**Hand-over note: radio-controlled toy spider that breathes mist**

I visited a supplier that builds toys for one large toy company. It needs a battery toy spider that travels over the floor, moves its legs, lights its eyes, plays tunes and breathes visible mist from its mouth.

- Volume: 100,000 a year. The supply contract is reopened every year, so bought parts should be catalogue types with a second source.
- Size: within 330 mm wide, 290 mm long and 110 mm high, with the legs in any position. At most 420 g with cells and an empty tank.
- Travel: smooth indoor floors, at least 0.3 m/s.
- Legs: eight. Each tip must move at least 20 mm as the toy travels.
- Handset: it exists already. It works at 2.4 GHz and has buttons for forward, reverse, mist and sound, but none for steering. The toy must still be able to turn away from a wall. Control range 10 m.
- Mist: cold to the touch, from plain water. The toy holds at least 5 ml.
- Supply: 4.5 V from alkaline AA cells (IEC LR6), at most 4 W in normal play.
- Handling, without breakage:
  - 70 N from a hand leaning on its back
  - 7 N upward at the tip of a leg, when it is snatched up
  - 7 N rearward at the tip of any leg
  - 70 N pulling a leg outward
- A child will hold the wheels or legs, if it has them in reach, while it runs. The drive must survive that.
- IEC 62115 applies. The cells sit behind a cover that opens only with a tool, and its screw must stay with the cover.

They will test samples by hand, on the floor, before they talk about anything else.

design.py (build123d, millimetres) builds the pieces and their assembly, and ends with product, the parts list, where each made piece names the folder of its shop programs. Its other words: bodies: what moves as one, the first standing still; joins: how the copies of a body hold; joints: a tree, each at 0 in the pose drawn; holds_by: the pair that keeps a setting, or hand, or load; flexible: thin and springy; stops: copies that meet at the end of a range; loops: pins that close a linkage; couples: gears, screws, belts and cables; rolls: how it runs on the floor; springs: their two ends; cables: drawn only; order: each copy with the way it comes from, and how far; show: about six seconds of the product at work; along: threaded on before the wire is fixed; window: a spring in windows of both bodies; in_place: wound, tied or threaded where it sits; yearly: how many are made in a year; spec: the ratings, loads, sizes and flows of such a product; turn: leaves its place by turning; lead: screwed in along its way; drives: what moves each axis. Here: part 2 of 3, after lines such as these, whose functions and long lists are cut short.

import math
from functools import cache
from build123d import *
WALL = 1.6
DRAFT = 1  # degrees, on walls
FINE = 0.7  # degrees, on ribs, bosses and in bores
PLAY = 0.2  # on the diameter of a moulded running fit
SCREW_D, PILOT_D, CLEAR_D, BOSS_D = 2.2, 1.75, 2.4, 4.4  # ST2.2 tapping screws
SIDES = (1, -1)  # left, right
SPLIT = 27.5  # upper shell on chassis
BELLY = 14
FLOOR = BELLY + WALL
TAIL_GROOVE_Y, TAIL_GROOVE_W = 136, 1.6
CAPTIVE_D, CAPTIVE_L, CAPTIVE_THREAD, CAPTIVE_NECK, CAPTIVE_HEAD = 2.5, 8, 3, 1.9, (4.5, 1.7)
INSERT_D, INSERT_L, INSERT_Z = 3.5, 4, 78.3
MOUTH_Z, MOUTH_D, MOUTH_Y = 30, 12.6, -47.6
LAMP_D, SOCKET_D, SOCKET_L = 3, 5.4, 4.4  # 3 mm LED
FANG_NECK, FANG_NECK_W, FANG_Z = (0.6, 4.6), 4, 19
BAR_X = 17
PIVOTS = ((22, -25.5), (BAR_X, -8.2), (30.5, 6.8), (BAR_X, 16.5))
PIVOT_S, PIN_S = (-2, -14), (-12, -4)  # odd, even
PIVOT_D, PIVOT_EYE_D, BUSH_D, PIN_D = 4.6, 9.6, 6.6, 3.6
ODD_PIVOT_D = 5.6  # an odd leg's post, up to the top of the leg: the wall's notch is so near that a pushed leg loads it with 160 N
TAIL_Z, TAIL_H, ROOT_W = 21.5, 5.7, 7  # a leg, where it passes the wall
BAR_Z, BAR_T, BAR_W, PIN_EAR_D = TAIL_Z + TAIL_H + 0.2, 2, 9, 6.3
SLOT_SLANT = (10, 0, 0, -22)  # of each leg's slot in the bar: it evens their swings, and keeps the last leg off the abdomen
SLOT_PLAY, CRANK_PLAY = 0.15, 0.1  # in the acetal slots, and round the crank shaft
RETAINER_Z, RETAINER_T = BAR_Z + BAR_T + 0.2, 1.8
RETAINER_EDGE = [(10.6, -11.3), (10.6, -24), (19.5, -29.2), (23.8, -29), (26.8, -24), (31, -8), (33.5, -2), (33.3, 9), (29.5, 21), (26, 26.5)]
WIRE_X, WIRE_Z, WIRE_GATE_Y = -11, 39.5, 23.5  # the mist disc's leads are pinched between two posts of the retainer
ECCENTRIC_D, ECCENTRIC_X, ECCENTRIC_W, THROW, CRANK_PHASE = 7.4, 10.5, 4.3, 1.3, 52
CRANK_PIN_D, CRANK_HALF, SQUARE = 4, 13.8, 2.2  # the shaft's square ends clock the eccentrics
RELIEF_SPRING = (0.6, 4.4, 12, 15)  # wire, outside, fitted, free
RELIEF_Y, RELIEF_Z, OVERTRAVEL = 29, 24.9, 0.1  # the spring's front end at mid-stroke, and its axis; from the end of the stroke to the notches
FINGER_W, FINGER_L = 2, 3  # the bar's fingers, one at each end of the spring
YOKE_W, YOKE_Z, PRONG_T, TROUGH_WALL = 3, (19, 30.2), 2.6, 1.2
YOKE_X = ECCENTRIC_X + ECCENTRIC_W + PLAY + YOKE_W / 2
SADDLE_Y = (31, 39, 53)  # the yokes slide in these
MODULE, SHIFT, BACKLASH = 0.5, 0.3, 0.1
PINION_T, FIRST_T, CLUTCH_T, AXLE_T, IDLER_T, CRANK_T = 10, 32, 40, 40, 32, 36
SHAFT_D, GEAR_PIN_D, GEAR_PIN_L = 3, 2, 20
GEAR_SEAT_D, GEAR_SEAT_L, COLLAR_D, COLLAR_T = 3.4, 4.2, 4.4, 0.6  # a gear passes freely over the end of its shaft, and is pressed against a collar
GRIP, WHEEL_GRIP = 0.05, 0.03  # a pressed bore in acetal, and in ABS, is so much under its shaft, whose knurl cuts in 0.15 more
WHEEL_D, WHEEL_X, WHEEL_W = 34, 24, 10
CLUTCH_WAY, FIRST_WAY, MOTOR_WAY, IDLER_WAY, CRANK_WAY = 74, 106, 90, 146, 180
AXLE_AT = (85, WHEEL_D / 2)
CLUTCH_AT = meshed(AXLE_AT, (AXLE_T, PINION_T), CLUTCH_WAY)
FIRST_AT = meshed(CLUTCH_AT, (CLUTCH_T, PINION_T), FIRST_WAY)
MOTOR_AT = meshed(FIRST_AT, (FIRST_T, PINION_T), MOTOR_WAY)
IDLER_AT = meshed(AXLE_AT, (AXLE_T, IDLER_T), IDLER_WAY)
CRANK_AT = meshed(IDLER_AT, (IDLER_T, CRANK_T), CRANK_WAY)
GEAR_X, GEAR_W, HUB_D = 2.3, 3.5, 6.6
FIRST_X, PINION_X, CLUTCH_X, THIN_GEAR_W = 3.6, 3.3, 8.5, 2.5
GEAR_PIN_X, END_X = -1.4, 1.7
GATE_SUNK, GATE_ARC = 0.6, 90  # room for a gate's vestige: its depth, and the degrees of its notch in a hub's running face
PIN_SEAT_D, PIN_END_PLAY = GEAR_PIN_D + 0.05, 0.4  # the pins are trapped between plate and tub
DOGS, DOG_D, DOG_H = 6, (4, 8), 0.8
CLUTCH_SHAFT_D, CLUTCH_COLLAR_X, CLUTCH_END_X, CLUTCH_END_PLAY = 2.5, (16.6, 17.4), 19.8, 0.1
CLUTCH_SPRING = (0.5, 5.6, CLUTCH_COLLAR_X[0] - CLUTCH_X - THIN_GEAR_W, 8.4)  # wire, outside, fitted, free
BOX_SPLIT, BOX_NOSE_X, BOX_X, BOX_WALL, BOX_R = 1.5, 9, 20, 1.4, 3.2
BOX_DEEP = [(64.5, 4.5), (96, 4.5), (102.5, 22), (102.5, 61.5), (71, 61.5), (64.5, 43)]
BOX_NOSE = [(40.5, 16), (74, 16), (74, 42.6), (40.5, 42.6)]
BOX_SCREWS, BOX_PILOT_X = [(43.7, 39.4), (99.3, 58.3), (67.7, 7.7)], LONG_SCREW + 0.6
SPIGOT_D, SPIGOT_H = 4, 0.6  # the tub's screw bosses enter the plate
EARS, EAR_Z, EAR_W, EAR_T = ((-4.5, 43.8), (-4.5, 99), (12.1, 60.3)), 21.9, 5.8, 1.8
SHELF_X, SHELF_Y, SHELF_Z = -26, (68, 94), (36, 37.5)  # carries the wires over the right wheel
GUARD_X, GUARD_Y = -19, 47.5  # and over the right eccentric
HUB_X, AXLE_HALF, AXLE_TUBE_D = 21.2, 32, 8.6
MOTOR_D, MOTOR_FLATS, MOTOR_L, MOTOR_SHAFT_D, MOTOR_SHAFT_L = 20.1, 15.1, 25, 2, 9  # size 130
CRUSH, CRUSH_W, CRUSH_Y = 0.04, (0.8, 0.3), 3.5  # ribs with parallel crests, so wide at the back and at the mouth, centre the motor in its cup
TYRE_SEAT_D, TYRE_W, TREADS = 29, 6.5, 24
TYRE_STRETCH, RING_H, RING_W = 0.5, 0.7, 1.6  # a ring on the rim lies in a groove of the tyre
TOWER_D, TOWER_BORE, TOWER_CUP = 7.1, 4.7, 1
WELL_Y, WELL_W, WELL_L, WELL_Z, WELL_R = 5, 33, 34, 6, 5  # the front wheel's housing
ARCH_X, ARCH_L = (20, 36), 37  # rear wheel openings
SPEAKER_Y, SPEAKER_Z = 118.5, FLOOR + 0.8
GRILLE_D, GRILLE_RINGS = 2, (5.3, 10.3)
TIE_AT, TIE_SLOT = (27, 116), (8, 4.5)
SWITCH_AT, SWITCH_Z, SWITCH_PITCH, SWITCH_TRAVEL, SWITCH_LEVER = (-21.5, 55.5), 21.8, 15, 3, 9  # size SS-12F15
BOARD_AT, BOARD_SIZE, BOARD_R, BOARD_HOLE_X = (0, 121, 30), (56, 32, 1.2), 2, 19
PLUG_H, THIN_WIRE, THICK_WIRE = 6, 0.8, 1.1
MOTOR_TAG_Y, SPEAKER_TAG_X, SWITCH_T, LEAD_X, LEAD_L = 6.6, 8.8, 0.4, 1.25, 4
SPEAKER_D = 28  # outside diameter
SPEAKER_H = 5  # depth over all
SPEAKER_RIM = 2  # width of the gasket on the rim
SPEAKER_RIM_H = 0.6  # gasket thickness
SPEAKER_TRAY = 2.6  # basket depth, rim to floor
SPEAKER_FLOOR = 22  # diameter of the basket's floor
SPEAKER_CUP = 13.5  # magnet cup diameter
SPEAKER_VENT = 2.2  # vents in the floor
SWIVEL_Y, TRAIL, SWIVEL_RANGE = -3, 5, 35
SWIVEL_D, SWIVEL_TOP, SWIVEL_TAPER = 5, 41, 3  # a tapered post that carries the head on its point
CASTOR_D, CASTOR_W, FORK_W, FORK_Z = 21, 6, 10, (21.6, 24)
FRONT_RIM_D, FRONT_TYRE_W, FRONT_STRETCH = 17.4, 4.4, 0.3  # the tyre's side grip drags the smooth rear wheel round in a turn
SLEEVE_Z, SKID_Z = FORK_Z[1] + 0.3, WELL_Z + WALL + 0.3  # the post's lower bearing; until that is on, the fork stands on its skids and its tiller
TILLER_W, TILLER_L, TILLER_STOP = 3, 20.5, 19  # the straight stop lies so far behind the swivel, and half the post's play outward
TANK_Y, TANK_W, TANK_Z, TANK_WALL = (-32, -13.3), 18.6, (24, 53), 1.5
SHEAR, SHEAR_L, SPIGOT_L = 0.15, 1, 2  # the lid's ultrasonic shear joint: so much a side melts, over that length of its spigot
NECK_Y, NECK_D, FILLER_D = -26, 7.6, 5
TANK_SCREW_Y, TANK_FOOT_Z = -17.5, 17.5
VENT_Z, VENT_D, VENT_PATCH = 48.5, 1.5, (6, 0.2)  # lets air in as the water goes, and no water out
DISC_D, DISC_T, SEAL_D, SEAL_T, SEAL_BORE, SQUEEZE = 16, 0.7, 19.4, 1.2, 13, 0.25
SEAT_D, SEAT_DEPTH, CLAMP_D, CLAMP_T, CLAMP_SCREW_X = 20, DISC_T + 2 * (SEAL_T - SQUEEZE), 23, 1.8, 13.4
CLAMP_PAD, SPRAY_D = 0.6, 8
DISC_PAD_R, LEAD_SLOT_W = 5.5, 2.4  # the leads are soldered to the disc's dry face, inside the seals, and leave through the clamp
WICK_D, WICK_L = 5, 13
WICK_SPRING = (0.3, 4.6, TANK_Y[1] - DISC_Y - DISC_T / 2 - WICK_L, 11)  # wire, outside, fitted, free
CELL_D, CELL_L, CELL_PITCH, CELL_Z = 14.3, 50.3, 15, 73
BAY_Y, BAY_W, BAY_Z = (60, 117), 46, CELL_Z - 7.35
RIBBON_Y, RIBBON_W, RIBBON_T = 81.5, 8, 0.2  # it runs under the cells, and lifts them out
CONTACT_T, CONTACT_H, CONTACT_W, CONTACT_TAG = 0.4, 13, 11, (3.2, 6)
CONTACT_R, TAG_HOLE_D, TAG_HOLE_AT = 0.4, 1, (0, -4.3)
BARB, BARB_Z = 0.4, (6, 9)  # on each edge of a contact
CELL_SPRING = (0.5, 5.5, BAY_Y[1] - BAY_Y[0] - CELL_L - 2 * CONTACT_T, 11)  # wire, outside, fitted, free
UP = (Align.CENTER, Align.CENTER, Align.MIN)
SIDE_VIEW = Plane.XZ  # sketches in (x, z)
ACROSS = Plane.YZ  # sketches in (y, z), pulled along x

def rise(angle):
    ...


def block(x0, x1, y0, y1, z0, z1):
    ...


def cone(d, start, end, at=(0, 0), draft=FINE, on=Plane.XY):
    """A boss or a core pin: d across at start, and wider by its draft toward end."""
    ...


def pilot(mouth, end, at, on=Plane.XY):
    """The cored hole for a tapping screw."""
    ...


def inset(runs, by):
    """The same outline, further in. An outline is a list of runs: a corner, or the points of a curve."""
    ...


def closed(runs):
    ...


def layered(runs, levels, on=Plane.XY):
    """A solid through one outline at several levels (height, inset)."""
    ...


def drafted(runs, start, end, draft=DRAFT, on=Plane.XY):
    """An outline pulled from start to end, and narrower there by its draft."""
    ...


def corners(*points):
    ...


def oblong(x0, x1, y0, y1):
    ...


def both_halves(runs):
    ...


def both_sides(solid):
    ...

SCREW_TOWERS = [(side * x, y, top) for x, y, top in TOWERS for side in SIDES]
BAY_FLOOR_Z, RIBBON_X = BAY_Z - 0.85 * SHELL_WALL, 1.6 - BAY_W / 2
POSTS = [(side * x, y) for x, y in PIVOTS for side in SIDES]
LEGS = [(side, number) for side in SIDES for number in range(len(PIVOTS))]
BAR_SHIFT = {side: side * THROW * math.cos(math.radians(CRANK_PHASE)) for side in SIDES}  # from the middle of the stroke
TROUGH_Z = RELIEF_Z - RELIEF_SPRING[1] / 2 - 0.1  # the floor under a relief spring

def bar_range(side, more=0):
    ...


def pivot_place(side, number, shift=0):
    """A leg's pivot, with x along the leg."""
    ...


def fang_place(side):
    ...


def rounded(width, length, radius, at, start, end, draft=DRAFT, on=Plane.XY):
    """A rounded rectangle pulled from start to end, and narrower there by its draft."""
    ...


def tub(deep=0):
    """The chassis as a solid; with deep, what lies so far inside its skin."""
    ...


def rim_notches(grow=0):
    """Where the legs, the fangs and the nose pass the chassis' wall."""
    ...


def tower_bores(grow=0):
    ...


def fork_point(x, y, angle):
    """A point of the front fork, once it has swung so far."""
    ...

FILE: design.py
def make_chassis():
    with BuildPart() as chassis:
        add(tub())
        add(tub(WALL), mode=Mode.SUBTRACT)
        add(block(-TAIL_GROOVE_W / 2, TAIL_GROOVE_W / 2, TAIL_GROOVE_Y + 2, 170, 10, 30) - tub(0.5), mode=Mode.SUBTRACT)
        stands = [cone(TOWER_D, top + TOWER_CUP, 10, (x, y), 0.5) for x, y, top in SCREW_TOWERS]
        stands += [cone(6.4, TAIL_Z, 5, (side * x, y), 0.5) for x, y in PIVOTS[1::2] for side in SIDES]
        lever = PIN_S[0] - PIVOT_S[0]
        for side, number in LEGS[::2]:  # an odd leg's tail lies on a tee of ribs
            for rib in (oblong(lever, 7, -0.55, 0.55), oblong(lever - 0.55, lever + 0.55, -3, 3)):
                stands.append(drafted(rib, TAIL_Z - 0.05, 15, -FINE).moved(pivot_place(side, number, -BAR_SHIFT[side])))
        stands += [drafted(oblong(FANG_NECK[0] + 0.1, 5, -3.8, 3.8), SPLIT, 15, -0.5).moved(fang_place(side)) for side in SIDES]
        stands += [drafted(oblong(FANG_NECK[0] - 2.8, FANG_NECK[0] - 1.5, -2, 2), FANG_Z + 4, 15, -0.5).moved(fang_place(side)) for side in SIDES]
        with BuildPart(mode=Mode.PRIVATE) as inside:
            add(tub(0.7))
            add([cone(12, SPLIT - 1, 50, (x, y), 0) for x, y, _ in SCREW_TOWERS])
        add(inside.part & Compound(stands))
        screwed = [(at, EAR_Z) for at in EARS] + [((side * BOARD_HOLE_X, BOARD_AT[1]), BOARD_AT[2]) for side in SIDES]
        screwed += [((SWITCH_AT[0], SWITCH_AT[1] + side * SWITCH_PITCH / 2), SWITCH_Z) for side in SIDES]
        add([cone(BOSS_D, top, FLOOR - 0.5, at) for at, top in screwed])
        add(cone(TOWER_D + 0.4, TANK_FOOT_Z, FLOOR - 0.5, (0, TANK_SCREW_Y)))
        add(rim_notches(), mode=Mode.SUBTRACT)
        with BuildSketch(Plane.XZ, mode=Mode.PRIVATE) as post:
            r, top = PIVOT_D / 2, RETAINER_Z
            Polygon((0, TAIL_Z), (r, TAIL_Z), (r - (top - TAIL_Z) * rise(0.55), top - 0.3), (r - 0.35, top), (0, top), align=None)
        with Locations(*POSTS):
            add(revolve(post.sketch, Axis.Z, mode=Mode.PRIVATE))
        add([cone(ODD_PIVOT_D - 0.1, TAIL_Z + TAIL_H, FLOOR - 0.5, (side * x, y), 0.5) for x, y in PIVOTS[::2] for side in SIDES])  # the odd legs' posts are thicker below the retainer
        screwed += [(at, RETAINER_Z) for at in POSTS]
        half = (YOKE_W + PLAY) / 2
        for y in SADDLE_Y:
            saddle = drafted(oblong(YOKE_X - half - 1.3, YOKE_X + half + 1.3, y - 0.55, y + 0.55), TROUGH_Z - TROUGH_WALL - 0.2, FLOOR - 0.5, -FINE)
            add(both_sides(saddle - drafted(oblong(YOKE_X - half, YOKE_X + half, y - 2, y + 2), YOKE_Z[0], SPLIT, -3)))
        # The fork's stop in reverse; the rest under its tiller, with the straight stop
        add(cone(3, WELL_Z + WALL + 3, WELL_Z + 1, fork_point(-FORK_W / 2 - 1.5, TRAIL + 1.2, SWIVEL_RANGE), 0))
        y, stop = SWIVEL_Y + TILLER_STOP, (TILLER_W + PLAY) / 2
        rest = drafted(oblong(-5, 5, y - 0.6, y + 0.6), FORK_Z[1], WELL_Z + 1, -0.5)
        add(rest - block(-6, stop, y - 2, y + 2, FORK_Z[0] - 0.3, SPLIT))
        with BuildSketch(Plane.XY.offset(FLOOR)):  # seat and rim for the speaker
            with Locations((0, SPEAKER_Y)):
                Circle(SPEAKER_D / 2 + 1.3)
                Circle(SPEAKER_D / 2 - 2, mode=Mode.SUBTRACT)
        extrude(amount=2.8)
        with Locations((0, SPEAKER_Y, SPEAKER_Z)):
            Cylinder(SPEAKER_D / 2 + 0.1, 3, align=UP, mode=Mode.SUBTRACT)
        add(tower_bores(), mode=Mode.SUBTRACT)
        add([pilot(top + 0.1, FLOOR - 0.5, at) for at, top in screwed], mode=Mode.SUBTRACT)
        add([cone(BOSS_D + 0.4, top, top + 2 * TOWER_CUP, (x, y), 12) for x, y, top in SCREW_TOWERS], mode=Mode.SUBTRACT)  # the shell's bosses find these cups
        with Locations(*SCREW_TOWERS, (0, TANK_SCREW_Y, TANK_FOOT_Z)):
            Cylinder(CLEAR_D / 2, 4, mode=Mode.SUBTRACT)
        with BuildSketch(Plane.XY.offset(BELLY - 1)):  # openings in the belly
            with Locations(*[(side * sum(ARCH_X) / 2, AXLE_AT[0]) for side in SIDES]):
                RectangleRounded(ARCH_X[1] - ARCH_X[0], ARCH_L, 4)
            with Locations((BOX_X / 2 - 0.9, 82.9)):
                Rectangle(BOX_X + 4, 37.6)
            with Locations((0, AXLE_AT[0])):
                Rectangle(2 * ARCH_X[1] - 4, AXLE_TUBE_D + 1)
            with Locations((0, SPEAKER_Y)):
                Circle(GRILLE_D / 2)
                for radius in GRILLE_RINGS:
                    with PolarLocations(radius, 8):
                        Circle(GRILLE_D / 2)
            with Locations(TIE_AT, (-TIE_AT[0], TIE_AT[1])):
                SlotOverall(*TIE_SLOT)
            with Locations(SWITCH_AT):
                Rectangle(4, 4 + SWITCH_TRAVEL)
            with Locations((0, NECK_Y)):
                Circle(NECK_D / 2 + 0.1)
        extrude(amount=WALL + 1.5, mode=Mode.SUBTRACT)
        with BuildSketch(Plane.XY.offset(WELL_Z - 1)):  # the front wheel's swing
            half, long = CASTOR_W / 2 + 0.5, CASTOR_D / 2 + 0.6
            left = [(half, -long, 1), (half, -TRAIL, 0.5), (half, long, 0), (0, long + 0.4, 0.5)]
            right = [(-half, long, 1), (-half, -TRAIL, 0.5), (-half, -long, 0), (0, -long - 0.6, 0.5)]
            Polygon(*[fork_point(x, TRAIL + y, swung * SWIVEL_RANGE) for x, y, swung in left + right], align=None)
        extrude(amount=WALL + 1.02, mode=Mode.SUBTRACT)
    return chassis.part


# Gear train, where each gear's z is the toy's x


def teeth(count, shift, start, width):
    """Involute teeth of 20 degrees, one of them on the x axis."""
    pitch, angle = MODULE * count / 2, math.radians(20)
    base, tip, root = pitch * math.cos(angle), pitch + MODULE * (0.95 + shift), pitch - MODULE * (1.25 - shift)
    involute = lambda a: math.tan(a) - a
    half = lambda r: (MODULE * (math.pi / 2 + 2 * shift * math.tan(angle)) - BACKLASH / 2) / (2 * pitch) + involute(angle) - involute(math.acos(base / max(r, base)))
    foot, edges = max(root, base), []
    for tooth in range(count):
        at = lambda r, side, k=tooth: Vector(r, 0, start).rotate(Axis.Z, 360 * k / count + side * math.degrees(half(r)))
        for side in SIDES:
            edges.append(Edge.make_three_point_arc(at(foot, side), at((foot + tip) / 2, side), at(tip, side)))
            if root < foot:
                edges.append(Edge.make_line(at(root, side), at(foot, side)))
        edges += [Edge.make_line(at(tip, -1), at(tip, 1)), Edge.make_line(at(root, 1), at(root, -1, tooth + 1))]
    return Solid.extrude(Face(Wire(edges)), (0, 0, width))


def gate_notch(end, way=1):
    """A sector of a hub's end, about the x axis; the end looks along z, or against it."""
    return Solid.make_cylinder(HUB_D / 2 + 0.2, GATE_SUNK, Plane.XY.offset(min(end, end - way * GATE_SUNK)), GATE_ARC).rotate(Axis.Z, -GATE_ARC / 2)


def spur_wheel(count, shift, bore, hub_start, hub_end, notched=False):
    """A wheel with a thin web between its rim and its hub."""
    with BuildPart() as wheel:
        add(teeth(count, shift, GEAR_X, GEAR_W))
        with BuildSketch(Plane.XY.offset(GEAR_X - 1), Plane.XY.offset(GEAR_X + GEAR_W - 1)):
            Circle(MODULE * count / 2 - 2)
        extrude(amount=2, mode=Mode.SUBTRACT)
        with Locations((0, 0, hub_start)):
            Cylinder(HUB_D / 2, hub_end - hub_start, align=UP)
            Cylinder(bore / 2, hub_end - hub_start, align=UP, mode=Mode.SUBTRACT)
        chamfer(wheel.edges().filter_by(GeomType.CIRCLE).filter_by(lambda e: abs(e.radius - bore / 2) < 1e-6), 0.3)
        if notched:
            add(gate_notch(hub_end), mode=Mode.SUBTRACT)
    return wheel.part


def make_axle_gear():
    return spur_wheel(AXLE_T, -SHIFT, GEAR_SEAT_D - GRIP, GEAR_X, CLUTCH_X - 1.1)


def make_idler():
    return spur_wheel(IDLER_T, SHIFT, GEAR_PIN_D + PLAY, END_X, BOX_NOSE_X - BOX_WALL - 0.2, notched=True)


def make_crank_gear():
    return spur_wheel(CRANK_T, -SHIFT, GEAR_SEAT_D - GRIP, GEAR_X, BOX_NOSE_X - BOX_WALL - 0.2 - GATE_SUNK)


def make_pinion():
    """Its blind bore stops on the end of the motor's shaft."""
    end = BOX_SPLIT + MOTOR_SHAFT_L
    with BuildPart() as pinion:
        add(teeth(PINION_T, SHIFT, PINION_X, end + 0.8 - PINION_X))
        Cylinder((MOTOR_SHAFT_D - GRIP) / 2, end, align=UP, mode=Mode.SUBTRACT)
        chamfer(pinion.edges().filter_by(GeomType.CIRCLE).filter_by(lambda e: e.is_closed).sort_by(Axis.Z)[0], 0.3)
    return pinion.part


def make_first_gear():
    with BuildPart() as gear:
        add(teeth(FIRST_T, -SHIFT, FIRST_X, THIN_GEAR_W))
        add(teeth(PINION_T, SHIFT, FIRST_X + THIN_GEAR_W, CLUTCH_X + DOG_H - FIRST_X))
        with Locations((0, 0, END_X)):
            Cylinder(2, FIRST_X - END_X, align=UP)
        add([cone(GEAR_PIN_D + PLAY, END_X, BOX_X, draft=0.5), gate_notch(END_X, -1)], mode=Mode.SUBTRACT)
    return gear.part


def dogs(start, end, turn):
    """Face teeth with flanks of 45 degrees, which ride over each other under overload."""
    inner, outer = DOG_D[0] / 2, DOG_D[1] / 2 - 0.5
    sector = lambda half, z: closed([[Vector(r, side * r * rise(half), z)] for r, side in ((inner, -1), (outer, -1), (outer, 1), (inner, 1))])
    dog = Solid.make_loft([sector(22, start), sector(7, end)], True)
    return [dog.rotate(Axis.Z, turn + 360 * k / DOGS) for k in range(DOGS)]


def make_clutch_pinion():
    flange = CLUTCH_X - DOG_H - 1.2
    with BuildPart() as pinion:
        add(teeth(PINION_T, SHIFT, END_X, flange - END_X))
        with Locations((0, 0, flange)):
            Cylinder(DOG_D[1] / 2, 1.2, align=UP)
        add(dogs(CLUTCH_X - DOG_H, CLUTCH_X, 0))
        Cylinder((GEAR_PIN_D - GRIP) / 2, 30, mode=Mode.SUBTRACT)
    return pinion.part


def make_clutch_gear():
    with BuildPart() as gear:
        add(teeth(CLUTCH_T, -SHIFT, CLUTCH_X, THIN_GEAR_W))
        add(dogs(CLUTCH_X, CLUTCH_X - DOG_H, 180 / DOGS))
        with Locations((0, 0, CLUTCH_X + THIN_GEAR_W)):
            Cylinder(CLUTCH_SPRING[1] / 2 - CLUTCH_SPRING[0] - 0.05, 2, align=UP)  # centres the spring
        Cylinder((CLUTCH_SHAFT_D + PLAY) / 2, 30, mode=Mode.SUBTRACT)
    return gear.part


def coil(wire, outside, fitted, _):
    with BuildPart() as spring:
        with BuildSketch():
            Circle(outside / 2)
            Circle(outside / 2 - wire, mode=Mode.SUBTRACT)
        extrude(amount=fitted)
    return spring.part


def make_clutch_spring():
    return coil(*CLUTCH_SPRING)


def rod(d, start, end, edge=0.2):
    with BuildPart() as pin:
        with Locations((0, 0, start)):
            Cylinder(d / 2, end - start, align=UP)
        chamfer(pin.edges().filter_by(GeomType.CIRCLE), edge)
    return pin.part


def stepped(start, *steps):
    """The outline (radius, z) of a shaft with chamfered ends; each step is its diameter and where it ends."""
    points, z = [], start
    for d, end in steps:
        points, z = points + [(d / 2, z), (d / 2, end)], end
    (first, _), (last, _), edge = points[0], points[-1], 0.3
    return [(0, start), (first - edge, start), (first, start + edge), *points[1:-1], (last, z - edge), (last - edge, z), (0, z)]


def geared_outline(half):
    return stepped(-half, (SHAFT_D, GEAR_X - COLLAR_T), (COLLAR_D, GEAR_X), (GEAR_SEAT_D, GEAR_X + GEAR_SEAT_L), (SHAFT_D, half))


def clutch_outline():
    """The pinion is pressed against the first step, which sets the spring's length."""
    return stepped(GEAR_PIN_X, (GEAR_PIN_D, CLUTCH_X - DOG_H), (CLUTCH_SHAFT_D, CLUTCH_COLLAR_X[0]), (CLUTCH_SPRING[1], CLUTCH_COLLAR_X[1]), (GEAR_PIN_D, CLUTCH_END_X))


def headed(outline):
    with BuildPart() as shaft:
        with BuildSketch(Plane.XZ):
            Polygon(*outline, align=None)
        revolve(axis=Axis.Z)
    return shaft.part


def make_clutch_shaft():
    """Knurled under the pinion."""
    return headed(clutch_outline())


def make_axle():
    """Knurled under the gear and the wheels."""
    return headed(geared_outline(AXLE_HALF))


def make_crank_shaft():
    """Knurled under the gear, and square under the eccentrics."""
    with BuildPart() as shaft:
        add(headed(geared_outline(CRANK_HALF)))
        for side in SIDES:
            with BuildSketch(Plane.XY.offset(side * ECCENTRIC_X)):
                Circle(SHAFT_D)
                Rectangle(SQUARE, SQUARE, mode=Mode.SUBTRACT)
            extrude(amount=side * ECCENTRIC_W, mode=Mode.SUBTRACT)
    return shaft.part


def make_wheel_pin():
    """Knurled at one end."""
    return headed(stepped(-FORK_W / 2, (GEAR_PIN_D, FORK_W / 2)))


def make_eccentric():
    """A hub whose blind square bore stops on the shaft's end, and a pin that stands off its centre."""
    with BuildPart() as eccentric:
        add(cone(ECCENTRIC_D, ECCENTRIC_W, 0))
        with Locations((THROW, 0, ECCENTRIC_W)):
            Cylinder(CRANK_PIN_D / 2, YOKE_W + PLAY, align=UP)
        chamfer(eccentric.edges().sort_by(Axis.Z)[-1], 0.3)
        Box(SQUARE - GRIP, SQUARE - GRIP, CRANK_HALF - ECCENTRIC_X, align=UP, mode=Mode.SUBTRACT)
        chamfer(eccentric.faces().sort_by(Axis.Z)[0].inner_wires()[0].edges(), 0.3)
    return eccentric.part


def box_prism(points, start, end, deep=0):
    with BuildPart() as prism:
        with BuildSketch(ACROSS.offset(start)) as outline:
            Polygon(*[p for p, in inset(corners(*points), deep)], align=None)
            fillet(outline.vertices(), BOX_R - deep)
        extrude(amount=end - start, taper=FINE)
    return prism.part


def box_room(deep=BOX_WALL):
    return [box_prism(BOX_DEEP, BOX_SPLIT - 0.5, BOX_X - deep, deep), box_prism(BOX_NOSE, BOX_SPLIT - 0.5, BOX_NOSE_X - deep, deep)]


def ear(at, root):
    """A foot of the gearbox, with a notch for its screw that is open along the draw."""
    x, y = at
    way = math.copysign(1, x - root)
    foot = drafted(oblong(y - EAR_W / 2, y + EAR_W / 2, EAR_Z, EAR_Z + EAR_T), root, x + way * 2.6, 0.5, ACROSS)
    return foot - cone(CLEAR_D, EAR_Z - 1, EAR_Z + 3, at, 0) - drafted(oblong(y - CLEAR_D / 2, y + CLEAR_D / 2, EAR_Z - 1, EAR_Z + 3), x, x + way * 4, -DRAFT, ACROSS)


def motor_cup(grow, start, end):
    """The motor's outline, so much larger at start, and wider by its draft toward end."""
    y, z = MOTOR_AT
    flats = oblong(y - 15, y + 15, z - MOTOR_FLATS / 2 - grow, z + MOTOR_FLATS / 2 + grow)
    return cone(MOTOR_D + 2 * grow, start, end, MOTOR_AT, on=ACROSS) & drafted(flats, start, end, -FINE, ACROSS)


def crush_ribs(back):
    """Two on each flat and one on each round side; they run out in a lead-in at the cup's mouth."""
    (y, z), ribs = MOTOR_AT, []
    for angle, reach, places in ((0, MOTOR_FLATS, (-CRUSH_Y, CRUSH_Y)), (90, MOTOR_D, (0,))):
        crest = z + reach / 2 - CRUSH
        outline = corners((back - 0.5, crest), (BOX_SPLIT - 1, crest), (BOX_SPLIT - 0.1, crest + 0.55), (BOX_SPLIT - 0.1, crest + 0.8), (back - 0.5, crest + 0.8))
        for place in places:
            wide, narrow = CRUSH_W
            plan = corners((back - 1, y + place - wide / 2), (BOX_SPLIT, y + place - narrow / 2), (BOX_SPLIT, y + place + narrow / 2), (back - 1, y + place + wide / 2))
            rib = drafted(outline, -y - place - wide, -y - place + wide, 0, SIDE_VIEW) & drafted(plan, z, crest + 2, 0)
            ribs += [rib.rotate(Axis((0, y, z), (1, 0, 0)), angle + turn) for turn in (0, 180)]
    return ribs


def spigot(at, grow=0):
    return cone(SPIGOT_D + grow, BOX_SPLIT - SPIGOT_H - grow / 2, BOX_SPLIT + 0.1, at, 10, ACROSS)


def axle_tube(deep=0):
    return cone(AXLE_TUBE_D - 0.4 - 2 * deep, 0.2 - HUB_X + deep, 0.5 + 2 * deep, AXLE_AT, 0.5, ACROSS)


def make_gearbox_plate():
    back = BOX_SPLIT - MOTOR_L - 0.1
    with BuildPart() as plate:
        with BuildSketch(ACROSS):
            for points in (BOX_DEEP, BOX_NOSE):
                with BuildSketch(mode=Mode.PRIVATE) as outline:
                    Polygon(*points, align=None)
                    fillet(outline.vertices(), BOX_R)
                add(outline.sketch)
        extrude(amount=BOX_SPLIT)
        add([motor_cup(1.35, back - BOX_WALL, 0.5), axle_tube(), cone(SHAFT_D + 2.6, 0.2 - ECCENTRIC_X, 0.5, CRANK_AT, on=ACROSS)])
        add([cone(BOSS_D + 0.6, -SPIGOT_H, 0.5, at, on=ACROSS) for at in BOX_SCREWS])
        add([cone(4.6, GEAR_PIN_X - 1.1, 0.5, at, on=ACROSS) for at in (FIRST_AT, CLUTCH_AT, IDLER_AT)])
        add([ear(at, 0.3) for at in EARS[:2]])
        shelf = drafted(oblong(GUARD_Y, SHELF_Y[1], *SHELF_Z), 0.3, SHELF_X, 0.5, ACROSS)
        add(shelf - drafted(oblong(GUARD_Y - 2, SHELF_Y[0], SHELF_Z[0] - 1, SHELF_Z[1] + 1), GUARD_X, SHELF_X - 1, -DRAFT, ACROSS))
        add(drafted(oblong(AXLE_AT[0] - 0.7, AXLE_AT[0] + 0.7, AXLE_AT[1], SHELF_Z[0] + 0.7), 0.3, 1 - HUB_X, 0.5, ACROSS))  # braces the axle's tunnel
        add([motor_cup(0.05, back, 3), axle_tube(BOX_WALL)], mode=Mode.SUBTRACT)
        add(crush_ribs(back))
        with BuildSketch(ACROSS.offset(back + 1)):  # window for the motor's terminals
            with Locations(MOTOR_AT):
                SlotOverall(17, 7)
        extrude(amount=-3, mode=Mode.SUBTRACT)
        add([cone(SHAFT_D + PLAY, -25, 3, AXLE_AT, 0, ACROSS), cone(SHAFT_D + CRANK_PLAY, -ECCENTRIC_X, 3, CRANK_AT, 0.5, ACROSS)], mode=Mode.SUBTRACT)
        add([cone(PIN_SEAT_D, GEAR_PIN_X, 3, at, 0, ACROSS) for at in (FIRST_AT, IDLER_AT)], mode=Mode.SUBTRACT)
        add(cone(GEAR_PIN_D + PLAY, GEAR_PIN_X - CLUTCH_END_PLAY, 3, CLUTCH_AT, 0, ACROSS), mode=Mode.SUBTRACT)
        add([hole for at in BOX_SCREWS for hole in (cone(CLEAR_D, -1, 3, at, 0, ACROSS), spigot(at, 0.06))], mode=Mode.SUBTRACT)
        mouths = plate.faces().sort_by(Axis.X)[-1].edges().filter_by(GeomType.CIRCLE).filter_by(lambda e: e.is_closed and e.radius < 1.8)
        chamfer(mouths, 0.3)
    return plate.part


def make_gearbox_tub():
    wall, nose = BOX_X - BOX_WALL + 0.3, BOX_NOSE_X - BOX_WALL
    with BuildPart() as case:
        add([box_prism(BOX_DEEP, BOX_SPLIT, BOX_X), box_prism(BOX_NOSE, BOX_SPLIT, BOX_NOSE_X)])
        add(box_room(), mode=Mode.SUBTRACT)
        # Sleeves that carry the pins and keep the gears in their planes
        sleeves = ((FIRST_AT, CLUTCH_X + THIN_GEAR_W + DOG_H + 0.2), (IDLER_AT, nose), (CLUTCH_AT, CLUTCH_COLLAR_X[1] + 0.3))
        add([cone(4.6, end, wall, at, on=ACROSS) for at, end in sleeves])
        add([cone(4.6, CLUTCH_END_X + 1.2, wall, CLUTCH_AT, on=ACROSS), *map(spigot, BOX_SCREWS)])
        add([cone(2.8, BOX_SPLIT, wall, (MOTOR_AT[0] + side * 7, MOTOR_AT[1] + 1), on=ACROSS) for side in SIDES])  # keep the motor in its cup
        add([cone(BOSS_D, BOX_SPLIT, nose + 0.3 if at[0] < 60 else wall, at, 0.5, ACROSS) for at in BOX_SCREWS])
        add(cone(BOSS_D, BOX_PILOT_X + 1.1, nose + 0.3, BOX_SCREWS[0], on=ACROSS))
        add([cone(HUB_D, HUB_X - 0.2, wall, AXLE_AT, on=ACROSS), cone(SHAFT_D + 2.8, ECCENTRIC_X - 0.2, nose + 0.3, CRANK_AT, on=ACROSS), ear(EARS[2], BOX_NOSE_X - 0.3)])
        add([cone(SHAFT_D + PLAY, 2, 25, AXLE_AT, 0, ACROSS), cone(SHAFT_D + CRANK_PLAY, 2, 25, CRANK_AT, 0, ACROSS)], mode=Mode.SUBTRACT)
        add(cone(GEAR_PIN_D + PLAY, CLUTCH_END_X + CLUTCH_END_PLAY, 2, CLUTCH_AT, 0, ACROSS), mode=Mode.SUBTRACT)
        add([cone(PIN_SEAT_D, GEAR_PIN_X + GEAR_PIN_L + PIN_END_PLAY, 2, at, 0.5, ACROSS) for at, _ in sleeves[:2]], mode=Mode.SUBTRACT)
        add([pilot(BOX_SPLIT - SPIGOT_H - 0.1, BOX_PILOT_X, at, ACROSS) for at in BOX_SCREWS], mode=Mode.SUBTRACT)
        add([cone(2.2, BOX_PILOT_X + 1.1, BOX_X + 1, at, 0.5, ACROSS) for at in BOX_SCREWS[1:]], mode=Mode.SUBTRACT)  # cores the long bosses
        add([cone(GEAR_PIN_D, end + 0.35, end - 0.05, at, 45, ACROSS) for at, end in sleeves], mode=Mode.SUBTRACT)  # lead-ins
    return case.part


# Wheels


def rear_wheel(tread):
    """A hub whose blind bore stops on the axle's end, a web on the outer side and a rim with this outline (radius, z)."""
    inner, outer = WHEEL_X - HUB_X, WHEEL_X + WHEEL_W - HUB_X
    bore, inside, end = (SHAFT_D - WHEEL_GRIP) / 2, min(r for r, _ in tread) - 1.2, AXLE_HALF - HUB_X
    with BuildPart() as wheel:
        with BuildSketch(Plane.XZ):
            Polygon((0, end), (bore, end), (bore, 0.3), (bore + 0.3, 0), (HUB_D / 2 - 0.2, 0), (HUB_D / 2, outer - 1.5), (inside - 0.2, outer - 1.5), (inside, inner), *tread, (0, outer), align=None)
        revolve(axis=Axis.Z)
    return wheel.part


def make_smooth_wheel():
    r, z = WHEEL_D / 2, WHEEL_X - HUB_X
    return rear_wheel([(r - 0.9, z), (r - 0.3, z + 1), (r, z + WHEEL_W / 2), (r - 0.3, z + WHEEL_W - 1), (r - 0.9, z + WHEEL_W)])


def make_tyre_wheel():
    r, middle = TYRE_SEAT_D / 2, WHEEL_X - HUB_X + WHEEL_W / 2
    half = [(r + RING_H, RING_W / 2 - 0.3), (r, RING_W / 2), (r - 0.06, WHEEL_W / 2)]
    return rear_wheel([(x, middle - z) for x, z in half[::-1]] + [(x, middle + z) for x, z in half])


def make_tyre():
    """Drawn with the bore that it is moulded with; it is stretched on."""
    bore = TYRE_SEAT_D / 2 - TYRE_STRETCH
    with BuildPart() as tyre:
        with BuildSketch():
            Circle(WHEEL_D / 2)
            Circle(bore, mode=Mode.SUBTRACT)
            with PolarLocations(WHEEL_D / 2 + 0.2, TREADS, 180 / TREADS):
                Circle(0.8, mode=Mode.SUBTRACT)
        extrude(amount=TYRE_W)
        with Locations((0, 0, TYRE_W / 2)):
            Cylinder(bore + RING_H, RING_W, mode=Mode.SUBTRACT)
    return tyre.part


def make_front_tyre():
    """Drawn with the bore that it is moulded with; it is stretched on."""
    bore = FRONT_RIM_D / 2 - FRONT_STRETCH
    with BuildPart() as tyre:
        Cylinder(CASTOR_D / 2, FRONT_TYRE_W)
        fillet(tyre.edges().filter_by(GeomType.CIRCLE), 0.6)
        Cylinder(bore, FRONT_TYRE_W, mode=Mode.SUBTRACT)
        Cylinder(bore + RING_H, RING_W, mode=Mode.SUBTRACT)
    return tyre.part

def fork_room(grow=0):
    gap = drafted(oblong(-CASTOR_W / 2 - 0.15 - grow, CASTOR_W / 2 + 0.15 + grow, -8, 12), FORK_Z[0] + grow, -10, -0.5)
    return gap.fuse(cone(1.8 + 2 * grow, RETAINER_Z + 5 + grow, 15, draft=0.5))


def make_fork():
    """About its swivel; the wheel trails behind."""
    axle = CASTOR_D / 2
    with BuildPart() as fork:
        cheek = corners((-3.3, FORK_Z[1]), (-3.3, SKID_Z), (TRAIL + 2.5, SKID_Z), (TRAIL + 2.5, axle + 2), (TRAIL + 1, FORK_Z[1]))
        add(layered(cheek, ((-FORK_W / 2, 0.1), (0, 0), (FORK_W / 2, 0.1)), ACROSS))
        add(layered(oblong(TRAIL, TILLER_L, FORK_Z[0] + 0.05, FORK_Z[1] - 0.15), ((-TILLER_W / 2, 0.03), (0, 0), (TILLER_W / 2, 0.03)), ACROSS))
        with BuildSketch(Plane.XZ):
            r, shoulder = SWIVEL_D / 2, SWIVEL_TOP - 0.6
            Polygon((0, FORK_Z[1] - 0.5), (r, FORK_Z[1] - 0.5), (r, SLEEVE_Z), (r - (shoulder - SLEEVE_Z) * rise(SWIVEL_TAPER), shoulder), (0.6, SWIVEL_TOP), (0, SWIVEL_TOP), align=None)
        revolve(axis=Axis.Z)
        add(fork_room(), mode=Mode.SUBTRACT)
        add(cone(GEAR_PIN_D - GRIP, -6, 6, (TRAIL, axle), 0, ACROSS), mode=Mode.SUBTRACT)
    return fork.part


def make_front_wheel():
    r, w, rim, bore = FRONT_RIM_D / 2, CASTOR_W / 2, FRONT_TYRE_W / 2 + 0.2, (GEAR_PIN_D + PLAY) / 2
    half = [(bore, w - 0.3), (bore + 0.3, w), (2.5, w), (2.6, 0.9), (r - 1.5, 0.9), (r - 1.4, rim), (r - 0.04, rim), (r, RING_W / 2), (r + RING_H - 0.1, RING_W / 2 - 0.3)]
    with BuildPart() as wheel:
        with BuildSketch(Plane.XZ):
            Polygon(*half, *[(x, -z) for x, z in half[::-1]], align=None)
        revolve(axis=Axis.Z)
        add(gate_notch(w), mode=Mode.SUBTRACT)
    return wheel.part


# Leg linkage


def leg_pin(side, number, shift=0):
    return (pivot_place(side, number, shift) * Pos(PIN_S[number % 2] - PIVOT_S[number % 2], 0)).position


def slot_way(side, number):
    """Outward, along a leg's slot in its bar."""
    return Vector(1, 0).rotate(Axis.Z, 90 - side * (90 + SLOT_SLANT[number]))


def leg_bar(side):
    """Slots for four leg pins, two guide slots, and two fingers that reach down over the ends of the relief spring."""
    slots = []
    for number in range(len(PIVOTS)):
        pin, way = leg_pin(side, number), slot_way(side, number)
        reach = [(leg_pin(side, number, shift) - Vector(0, shift) - pin).dot(way) for shift in (*bar_range(side, 0.2), 0, -BAR_SHIFT[side])]
        slots.append((Plane(pin + way * (min(reach) + max(reach)) / 2, way, (0, 0, 1)).location, max(reach) - min(reach) + 0.2))
    inner, outer, front = BAR_X - BAR_W / 2, BAR_X + BAR_W / 2, RELIEF_Y + BAR_SHIFT[side]
    nose, rear = slots[0][0].position.Y, front + RELIEF_SPRING[2]
    with BuildPart() as bar:
        with BuildSketch(Plane.XY.offset(BAR_Z)):
            spine = [(inner, nose), (outer - 5, nose), (outer, -14), (outer, rear + FINGER_L + 0.3), (inner, rear + FINGER_L + 0.3)]
            Polygon(*[(side * x, y) for x, y in spine[::side]], align=None)
            for number, (place, run) in enumerate(slots):
                arm, short = ((0, 0), (6, 0.3))[number % 2]  # an outer ear reaches back to the spine, and its tip keeps off the shell
                with Locations(place * Pos(-arm / 2 - short, 0)):
                    SlotOverall(run + PIN_EAR_D + arm, PIN_EAR_D)
            for place, run in slots:
                with Locations(place):
                    SlotOverall(run + PIN_D + SLOT_PLAY, PIN_D + SLOT_PLAY, mode=Mode.SUBTRACT)
            with Locations(*[(side * x, y + BAR_SHIFT[side]) for x, y in PIVOTS[1::2]]):
                SlotOverall(PIVOT_D + 2 * THROW + 1.4, PIVOT_D + PLAY / 2, rotation=90, mode=Mode.SUBTRACT)
        extrude(amount=BAR_T)
        tip = TROUGH_Z + 0.15
        for y, way in ((front, -1), (rear, 1)):
            finger = corners((y, BAR_Z + 0.5), (y, tip + 0.3), (y + way * 0.3, tip), (y + way * (FINGER_L - 0.5), tip), (y + way * FINGER_L, BAR_Z + 0.5))
            add(drafted(finger, side * YOKE_X - FINGER_W / 2, side * YOKE_X + FINGER_W / 2, 0, ACROSS))
    return bar.part


def make_yoke():
    """At mid-stroke. A keel, with a trough for the relief spring and a fork that the eccentric's pin drops into."""
    (low, top), (_, spring, fitted, _), (y, z) = YOKE_Z, RELIEF_SPRING, CRANK_AT
    bore, floor, brim, gap = (spring + PLAY) / 2, TROUGH_Z - TROUGH_WALL, BAR_Z - 0.2, (CRANK_PIN_D + SLOT_PLAY) / 2
    front, rear, half = RELIEF_Y - 1.6, RELIEF_Y + fitted + 1.6, YOKE_W / 2
    flank = lambda high: gap + (high - z) * rise(0.5)
    with BuildPart() as yoke:
        add(drafted(oblong(-half, half, front + 0.3, y + gap + PRONG_T), floor, low, 0.5))
        add(drafted(oblong(-half, half, rear - 1, y + gap + PRONG_T), floor, top, 0.5))
        add(drafted(oblong(-half - 1, half + 1, rear - 2, y - gap - PRONG_T), TROUGH_Z, top + 1, -0.5), mode=Mode.SUBTRACT)
        add(drafted(oblong(-bore - TROUGH_WALL, bore + TROUGH_WALL, front, rear), floor, brim, 0.5))
        with BuildSketch(SIDE_VIEW.offset(-RELIEF_Y)):
            Polygon((bore, TROUGH_Z), (bore + 0.05, brim + 1), (-bore - 0.05, brim + 1), (-bore, TROUGH_Z), align=None)
        extrude(amount=-fitted, mode=Mode.SUBTRACT)
        add(drafted(oblong(-(FINGER_W + PLAY) / 2, (FINGER_W + PLAY) / 2, front - 1, rear + 1), TROUGH_Z, brim + 1, -0.5), mode=Mode.SUBTRACT)
        seat = z - THROW - CRANK_PIN_D / 2 - 0.3
        prong = [(gap - 0.8, seat), (flank(seat + 0.8), seat + 0.8), (flank(top - 1), top - 1), (gap + 1.6, top + 1)]
        with BuildSketch(ACROSS):
            Polygon(*[(y + s, high) for s, high in prong], *[(y - s, high) for s, high in prong[::-1]], align=None)
        extrude(amount=YOKE_W, both=True, mode=Mode.SUBTRACT)
    return yoke.part


def make_relief_spring():
    return coil(*RELIEF_SPRING)


def make_left_bar():
    return leg_bar(1)


def make_right_bar():
    return leg_bar(-1)


def swivel_socket(grow=0):
    """Blind and tapered; it is greased."""
    return cone(SWIVEL_D + PLAY + 2 * grow, SLEEVE_Z, SWIVEL_TOP + grow, (0, SWIVEL_Y), -SWIVEL_TAPER)


def make_retainer():
    top, odd = RETAINER_Z + RETAINER_T, [(side * x, y) for x, y in PIVOTS[::2] for side in SIDES]
    with BuildPart() as retainer:
        with BuildSketch(Plane.XY.offset(RETAINER_Z)) as outline:
            Polygon(*[p for p, in both_halves(corners(*RETAINER_EDGE))], align=None)
            fillet(outline.vertices(), 1.5)
            with Locations(*odd):
                Circle(BUSH_D / 2 + 0.1)
            with Locations(*[(x, y) for x, y, _ in SCREW_TOWERS[:2]]):
                Circle(TOWER_D / 2 + 0.6, mode=Mode.SUBTRACT)
        extrude(amount=RETAINER_T)
        add([cone(BUSH_D, BAR_Z, top - 1, at) for at in odd])  # they find the posts, and keep the odd legs down
        add([swivel_socket(1.3) & block(-9, 9, -12, 6, top - 1, 50), cone(SWIVEL_D + 2.6, SLEEVE_Z, top - 1, (0, SWIVEL_Y), 0.5)])
        add([cone(2, WIRE_Z + 2.5, top - 1, (WIRE_X + side * (THIN_WIRE + 1.05), WIRE_GATE_Y)) for side in SIDES])
        add([drafted(oblong(-21.5, 21.5, y - 0.65, y + 0.65), top - 0.2, top + 4, FINE) for y in (SWIVEL_Y - 1.8, SWIVEL_Y + 1.8)])
        add([swivel_socket(), *[cone(PIVOT_D + 0.1, RETAINER_Z, BAR_Z - 1, at) for at in odd]], mode=Mode.SUBTRACT)
        add(cone(SWIVEL_D, SLEEVE_Z + 0.5, SLEEVE_Z - 0.1, (0, SWIVEL_Y), 45), mode=Mode.SUBTRACT)  # lead-in
        with Locations(*[(x, y, top) for x, y in POSTS]):
            Hole(CLEAR_D / 2)
    return retainer.part


# Mist unit

TANK_MIDDLE, TANK_H = (0, sum(TANK_Z) / 2), TANK_Z[1] - TANK_Z[0]
CLAMP_SCREWS = [(side * CLAMP_SCREW_X, MOUTH_Z) for side in SIDES]
CLAMP_Y = TANK_Y[0] - SEAT_DEPTH


def clamp_outline(y):
    with BuildSketch(SIDE_VIEW.offset(-y)) as outline:
        with Locations((0, MOUTH_Z)):
            Circle(CLAMP_D / 2)
            SlotOverall(2 * CLAMP_SCREW_X + BOSS_D + 0.4, BOSS_D + 0.4)
    return outline.sketch


def filler():
    return cone(FILLER_D - 0.2, TANK_Z[0] + 3, BELLY - 1, (0, NECK_Y), 0.5)


def make_tank():
    front, rear = TANK_Y
    with BuildPart() as tank:
        add(rounded(TANK_W, TANK_H, 3.5, TANK_MIDDLE, -front, -rear, 0.5, SIDE_VIEW))
        extrude(clamp_outline(front), amount=SEAT_DEPTH, taper=DRAFT)
        extrude(clamp_outline(front), amount=-TANK_WALL)
        add([cone(BOSS_D, -front - 4.4, -front, at, on=SIDE_VIEW) for at in CLAMP_SCREWS])
        add([cone(NECK_D - 0.1, BELLY, TANK_Z[0] + 1, (0, NECK_Y), 0.5), cone(BOSS_D, TANK_FOOT_Z, TANK_Z[0] + 1, (0, TANK_SCREW_Y))])
        add(rounded(TANK_W - 2 * TANK_WALL, TANK_H - 2 * TANK_WALL, 2, TANK_MIDDLE, -rear, -front - TANK_WALL, 0.5, SIDE_VIEW), mode=Mode.SUBTRACT)
        add([cone(SEAT_D, -front, -CLAMP_Y + 1, (0, MOUTH_Z), DRAFT, SIDE_VIEW), cone(WICK_D + 0.3, -front - 3, -front + 1, (0, MOUTH_Z), 0, SIDE_VIEW)], mode=Mode.SUBTRACT)
        add([pilot(-CLAMP_Y + 0.1, -front - 5, at, SIDE_VIEW) for at in CLAMP_SCREWS], mode=Mode.SUBTRACT)
        add([filler(), cone(FILLER_D - 0.1, BELLY + 0.4, BELLY - 0.1, (0, NECK_Y), 45), pilot(TANK_FOOT_Z - 0.1, TANK_Z[0] + 0.5, (0, TANK_SCREW_Y))], mode=Mode.SUBTRACT)
    return tank.part


def make_tank_lid():
    """Its spigot finds the tank, and its sleeve guides the wick."""
    rear = TANK_Y[1]
    with BuildPart() as lid:
        with BuildSketch(SIDE_VIEW.offset(-rear)):
            with Locations(TANK_MIDDLE):
                RectangleRounded(TANK_W - 0.3, TANK_H - 0.3, 3.4)
        extrude(amount=-TANK_WALL)
        with BuildSketch(SIDE_VIEW.offset(-rear)):
            with Locations(TANK_MIDDLE):
                RectangleRounded(TANK_W - 2 * TANK_WALL - 0.1, TANK_H - 2 * TANK_WALL - 0.1, 2)
                RectangleRounded(TANK_W - 2 * TANK_WALL - 2.3, TANK_H - 2 * TANK_WALL - 2.3, 1, mode=Mode.SUBTRACT)
        extrude(amount=SPIGOT_L)
        with BuildSketch(SIDE_VIEW.offset(-rear)):  # the shear band, which the weld melts into the tank's mouth
            with Locations(TANK_MIDDLE):
                RectangleRounded(TANK_W - 2 * TANK_WALL + 2 * SHEAR, TANK_H - 2 * TANK_WALL + 2 * SHEAR, 2 + SHEAR)
                RectangleRounded(TANK_W - 2 * TANK_WALL - 1, TANK_H - 2 * TANK_WALL - 1, 1.5, mode=Mode.SUBTRACT)
        extrude(amount=SHEAR_L)
        add(cone(WICK_D + 2.4, -rear + 10, -rear, (0, MOUTH_Z), on=SIDE_VIEW))
        add([cone(WICK_D + 0.15, -rear, -rear + 11, (0, MOUTH_Z), 0.5, SIDE_VIEW), cone(VENT_D, -rear - 2, -rear + 1, (0, VENT_Z), 0, SIDE_VIEW)], mode=Mode.SUBTRACT)
    return lid.part


def make_disc_clamp():
    with BuildPart() as clamp:
        extrude(clamp_outline(CLAMP_Y), amount=CLAMP_T)
        add(cone(CLAMP_D - 1.2, CLAMP_T + CLAMP_PAD - CLAMP_Y, 1 - CLAMP_Y, (0, MOUTH_Z), 3, SIDE_VIEW))
        add(cone(SPRAY_D, -CLAMP_Y - 0.1, -CLAMP_Y + 3, (0, MOUTH_Z), 20, SIDE_VIEW), mode=Mode.SUBTRACT)
        add(drafted(oblong(-LEAD_SLOT_W / 2, LEAD_SLOT_W / 2, MOUTH_Z, MOUTH_Z + SEAL_BORE / 2 - 0.1), -CLAMP_Y - 0.1, -CLAMP_Y + 3, -3, SIDE_VIEW), mode=Mode.SUBTRACT)
        add([cone(CLEAR_D, -CLAMP_Y - 1, -CLAMP_Y + 3, at, 0, SIDE_VIEW) for at in CLAMP_SCREWS], mode=Mode.SUBTRACT)
    return clamp.part


def make_disc_seal():
    """Two lie face to face, and grip only the disc's rim, so that its middle is free to ring."""
    with BuildPart() as seal:
        with BuildSketch(Plane.XZ):
            Polygon((DISC_D / 2, 0), (SEAL_D / 2, 0), (SEAL_D / 2, DISC_T / 2 + SEAL_T - 0.5), (DISC_D / 2, DISC_T / 2 + SEAL_T), (SEAL_BORE / 2, DISC_T / 2 + SEAL_T), (SEAL_BORE / 2, DISC_T / 2), (DISC_D / 2, DISC_T / 2), align=None)
        revolve(axis=Axis.Z)
    return seal.part


def make_water_plug():
    r = FILLER_D / 2 + 0.05
    rings = [p for z in (1.8, 4) for p in ((r, z - 0.6), (r + 0.25, z - 0.2), (r + 0.25, z + 0.2), (r, z + 0.9))]  # they seal and hold
    with BuildPart() as plug:
        with BuildSketch(Plane.XZ):
            Polygon((0, -1.4), (5.4, -1.4), (5.8, -1), (5.8, 0), (r, 0), *rings, (r - 0.6, 6), (1.1, 6), (1, 1), (0, 1), align=None)
        revolve(axis=Axis.Z)
        with BuildSketch(Plane.XY.offset(-1.4)):  # bar to pull it by
            SlotOverall(8, 2)
        extrude(amount=-3.5)
    return plug.part


def make_wick_spring():
    return coil(*WICK_SPRING)


# Cell contacts and board


def contact_outline(tag):
    """The corners of a plate: one cell wide with a solder tag, or two cells wide."""
    half, (wide, long) = (CONTACT_W + CELL_PITCH * (not tag)) / 2, CONTACT_TAG
    side = [(wide / 2, -long), (wide / 2, 0)] * tag + [(half - 0.6, 0), (half, 1.5), (half, BARB_Z[0]), (half + BARB, BARB_Z[1]), (half - 0.6, BARB_Z[1]), (half - 0.6, CONTACT_H)]
    return [p for p, in both_halves(corners(*side))]


def contact(tag):
    with BuildPart() as plate:
        with BuildSketch() as outline:
            Polygon(*contact_outline(tag), align=None)
            fillet(outline.vertices(), CONTACT_R)
            if tag:
                with Locations(TAG_HOLE_AT):
                    Circle(TAG_HOLE_D / 2, mode=Mode.SUBTRACT)
        extrude(amount=CONTACT_T)
    return plate.part


def make_end_contact():
    return contact(True)


def make_bridge_contact():
    return contact(False)


def make_cell_spring():
    return coil(*CELL_SPRING)


def make_board():
    with BuildPart() as board:
        with BuildSketch():
            RectangleRounded(*BOARD_SIZE[:2], BOARD_R)
            with Locations((BOARD_HOLE_X, 0), (-BOARD_HOLE_X, 0)):
                Circle(CLEAR_D / 2, mode=Mode.SUBTRACT)
        extrude(amount=BOARD_SIZE[2])
    return board.part


# Bought parts


def tapping_screw(length):
    with BuildPart() as screw:
        with BuildSketch(Plane.XZ):
            Polygon((0, -length), (0.2, -length), (SCREW_D / 2, 1.76 - length), (SCREW_D / 2, 0), (2.1, 0), (2.1, 1.06), (1.85, 1.55), (1.4, 1.83), (0, 1.83), align=None)
        revolve(axis=Axis.Z)
        with BuildSketch(Plane.XY.offset(0.9)):
            Rectangle(2, 0.5)
            Rectangle(0.5, 2)
        extrude(amount=1, mode=Mode.SUBTRACT)
    return screw.part


def make_motor_case():
    with BuildPart() as motor:
        for less, long in ((0, MOTOR_L - 5), (1, MOTOR_L)):  # can and end cap
            with BuildSketch():
                Circle((MOTOR_D - less) / 2)
                Rectangle(MOTOR_D, MOTOR_FLATS - less, mode=Mode.INTERSECT)
            extrude(amount=-long)
        fillet(motor.faces().sort_by(Axis.Z)[-1].edges(), 0.9)
        with Locations((0, 0, -MOTOR_L - 1.5)):
            Cylinder(3.05, MOTOR_L + 3.1, align=UP)  # bearing bosses
        Cylinder(MOTOR_SHAFT_D / 2 + 0.02, 5.2, mode=Mode.SUBTRACT)
        with Locations(*[(side * MOTOR_TAG_Y, 0, -MOTOR_L - 3) for side in SIDES]):
            Box(0.4, 2, 3, align=UP)
    return motor.part


def make_motor_shaft():
    """Knurled under the pinion."""
    with BuildPart() as shaft:
        with Locations((0, 0, -2.5)):
            Cylinder(MOTOR_SHAFT_D / 2, MOTOR_SHAFT_L + 2.5, align=UP)
        chamfer(shaft.edges().group_by(Axis.Z)[-1], 0.2)
    return shaft.part


def make_speaker_basket():
    a, b, g = SPEAKER_D / 2 - SPEAKER_RIM - 0.8, SPEAKER_FLOOR / 2, -SPEAKER_RIM_H
    with BuildPart() as basket:
        with BuildSketch(Plane.XZ):  # 0.5 mm sheet, pressed to a tray with a flat rim
            with BuildLine():
                Polyline((0, -SPEAKER_TRAY), (b, -SPEAKER_TRAY), (a, g), (SPEAKER_D / 2, g), (SPEAKER_D / 2, g - 0.5), (a + 0.5, g - 0.5), (b + 0.4, -SPEAKER_TRAY - 0.5), (0, -SPEAKER_TRAY - 0.5), close=True)
            make_face()
        revolve(axis=Axis.Z)
        with PolarLocations((SPEAKER_CUP + SPEAKER_FLOOR) / 4, 6):
            Cylinder(SPEAKER_VENT / 2, 100, mode=Mode.SUBTRACT)
        with Locations((0, 0, -SPEAKER_H)):
            Cylinder(SPEAKER_CUP / 2, SPEAKER_H - SPEAKER_TRAY, align=(Align.CENTER, Align.CENTER, Align.MIN))  # the magnet in its cup
        fillet(basket.edges().group_by(Axis.Z)[0], 0.5)
    return basket.part


def make_speaker_cone():
    a, g, c = SPEAKER_D / 2 - SPEAKER_RIM, -SPEAKER_RIM_H, SPEAKER_CUP * 0.36
    roll, low = 0.07 * SPEAKER_D, -SPEAKER_TRAY + 0.6
    with BuildPart() as cone:
        with BuildSketch(Plane.XZ):  # rim, roll, cone and dome: one curve drawn twice, 0.25 mm apart
            with BuildLine():
                for up in (0, 0.25):
                    Line((a - 0.02, g + up), (a - 0.8, g + up))
                    ThreePointArc((a - 0.8, g + up), (a - 0.8 - roll / 2, g + up + 0.1 * roll), (a - 0.8 - roll, g + up))
                    Line((a - 0.8 - roll, g + up), (c, low + up))
                    ThreePointArc((c, low + up), (c / 2, low + up + 0.19 * c), (0, low + up + 0.25 * c))
                Line((a - 0.02, g), (a - 0.02, g + 0.25))
                Line((0, low + 0.25 * c), (0, low + 0.25 * c + 0.25))
            make_face()
        revolve(axis=Axis.Z)
    return cone.part


def make_speaker_gasket():
    with BuildPart() as gasket:
        Cylinder(SPEAKER_D / 2, SPEAKER_RIM_H, align=(Align.CENTER, Align.CENTER, Align.MAX))
        Cylinder(SPEAKER_D / 2 - SPEAKER_RIM, SPEAKER_RIM_H, align=(Align.CENTER, Align.CENTER, Align.MAX), mode=Mode.SUBTRACT)
    return gasket.part


def make_speaker_terminals():
    wide = (SPEAKER_FLOOR - SPEAKER_CUP) / 2 - 0.6
    with BuildPart() as terminals:
        with Locations((0, -(SPEAKER_FLOOR + SPEAKER_CUP) / 4, -SPEAKER_TRAY - 0.5)):
            Box(SPEAKER_CUP * 0.38, wide, 0.6, align=(Align.CENTER, Align.CENTER, Align.MAX))
        with Locations((-SPEAKER_CUP * 0.1, -(SPEAKER_FLOOR + SPEAKER_CUP) / 4, -SPEAKER_TRAY - 1.1), (SPEAKER_CUP * 0.1, -(SPEAKER_FLOOR + SPEAKER_CUP) / 4, -SPEAKER_TRAY - 1.1)):
            Cylinder(min(wide, SPEAKER_CUP * 0.2) * 0.4, 0.2, align=(Align.CENTER, Align.CENTER, Align.MAX))  # solder
    return terminals.part


def make_switch_body():
    with BuildPart() as body:
        Box(5.8, SWITCH_PITCH + 4.5, SWITCH_T, align=UP)
        Box(5.8, 10.6, 5, align=UP)
        with Locations(*[(0, y, 5) for y in (-SWITCH_TRAVEL, 0, SWITCH_TRAVEL)]):
            Box(1.6, 0.5, 3, align=UP)
        with Locations((0, SWITCH_PITCH / 2, 0), (0, -SWITCH_PITCH / 2, 0)):
            Cylinder(CLEAR_D / 2, 2, mode=Mode.SUBTRACT)
        Box(3.1, 3 + SWITCH_TRAVEL, 1, mode=Mode.SUBTRACT)
        with Locations((0, 0, 0.5)):
            Box(4.5, 6 + SWITCH_TRAVEL, 2.6, align=UP, mode=Mode.SUBTRACT)
    return body.part


def make_switch_lever():
    with BuildPart() as lever:
        with Locations((0, 0, 0.55)):
            Box(4.4, 6, 2.5, align=UP)
        with Locations((0, 0, -SWITCH_LEVER)):
            Box(3, 3, SWITCH_LEVER + 0.6, align=UP)
    return lever.part


def make_lamp():
    with BuildPart() as lamp:
        Cylinder(1.9, 1, align=UP)
        Cylinder(LAMP_D / 2, 5.16, align=UP)
        fillet(lamp.edges().sort_by(Axis.Z)[-1], 1.4)
        with Locations((LEAD_X, 0, -LEAD_L), (-LEAD_X, 0, -LEAD_L)):
            Box(0.5, 0.5, LEAD_L, align=UP)
    return lamp.part


def make_cell():
    with BuildPart() as cell:
        Cylinder(CELL_D / 2, CELL_L - 1.2, align=UP)
        chamfer(cell.edges().filter_by(GeomType.CIRCLE), 0.4)
        Cylinder(2.55, CELL_L, align=UP)
    return cell.part


def make_cover_screw():
    (head, high), r, neck = CAPTIVE_HEAD, CAPTIVE_D / 2, CAPTIVE_NECK / 2
    start = CAPTIVE_THREAD - CAPTIVE_L
    with BuildPart() as screw:
        with BuildSketch(Plane.XZ):
            Polygon((0, -CAPTIVE_L), (neck, -CAPTIVE_L), (r, 0.3 - CAPTIVE_L), (r, start), (neck, start), (neck, 0), (head / 2, 0), (head / 2, high - 0.7), (head / 2 - 0.8, high), (0, high), align=None)
        revolve(axis=Axis.Z)
        with BuildSketch(Plane.XY.offset(high - 1)):
            Rectangle(2.4, 0.6)
            Rectangle(0.6, 2.4)
        extrude(amount=1, mode=Mode.SUBTRACT)
    return screw.part


def make_insert():
    with BuildPart() as insert:
        with BuildSketch():
            Circle(INSERT_D / 2)
            Circle(CAPTIVE_D / 2, mode=Mode.SUBTRACT)
        extrude(amount=-INSERT_L)
    return insert.part


def make_ribbon():
    """Its end is glued under the bay's floor. It runs under the cells and up the far wall, and its tail lies on them."""
    t, wall, over = RIBBON_T, BAY_W / 2 - 0.1, CELL_Z + CELL_D / 2 + 0.05
    inside = [(RIBBON_X + 8, BAY_FLOOR_Z), (RIBBON_X, BAY_FLOOR_Z), (RIBBON_X, BAY_Z), (wall, BAY_Z), (wall, over + t), (0, over + t)]
    outside = [(RIBBON_X + 8, BAY_FLOOR_Z - t), (RIBBON_X - t, BAY_FLOOR_Z - t), (RIBBON_X - t, BAY_Z + t), (wall - t, BAY_Z + t), (wall - t, over), (0, over)]
    with BuildPart() as ribbon:
        with BuildSketch(SIDE_VIEW.offset(-RIBBON_Y)):
            Polygon(*inside, *outside[::-1], align=None)
        extrude(amount=RIBBON_W / 2, both=True)
    return ribbon.part


def make_vent_patch():
    with BuildPart() as patch:
        Cylinder(VENT_PATCH[0] / 2, VENT_PATCH[1], align=UP)
    return patch.part


def make_mist_disc():
    # Its middle is a mesh of holes 0.005 across, which aren't drawn
    with BuildPart() as disc:
        Cylinder(DISC_D / 2, DISC_T)
    return disc.part


def make_wick():
    return rod(WICK_D, 0, WICK_L)


# Where things stand


def facing(at, way, x_dir=None):
    return Plane(origin=at, x_dir=x_dir, z_dir=way).location


def on_shaft(at, turn=0, x=0):
    return ACROSS.location * Pos(*at, x) * Rot(0, 0, turn)


def relief_end(side, rear):
    return side * YOKE_X, RELIEF_Y + BAR_SHIFT[side] + rear * RELIEF_SPRING[2], RELIEF_Z


def next_turn(turn, count, other, way):
    """How the next gear is turned, so that its gaps meet this one's teeth."""
    return way + 180 + 180 / other - (turn - way) * count / other


CLUTCH_TURN = next_turn(0, AXLE_T, PINION_T, CLUTCH_WAY)
FIRST_TURN = next_turn(CLUTCH_TURN, CLUTCH_T, PINION_T, FIRST_WAY)
MOTOR_TURN = next_turn(FIRST_TURN, FIRST_T, PINION_T, MOTOR_WAY)
IDLER_TURN = next_turn(0, AXLE_T, IDLER_T, IDLER_WAY)
CRANK_TURN = next_turn(IDLER_TURN, IDLER_T, CRANK_T, CRANK_WAY)
CASTOR_AT = (SWIVEL_Y + TRAIL, CASTOR_D / 2)
CELLS = ((-CELL_PITCH, -1), (0, 1), (CELL_PITCH, -1))  # x, and the way the plus pole points
CELL_ENDS = {1: BAY_Y[0] + CONTACT_T, -1: BAY_Y[1] - CONTACT_T}  # the plate behind the minus pole
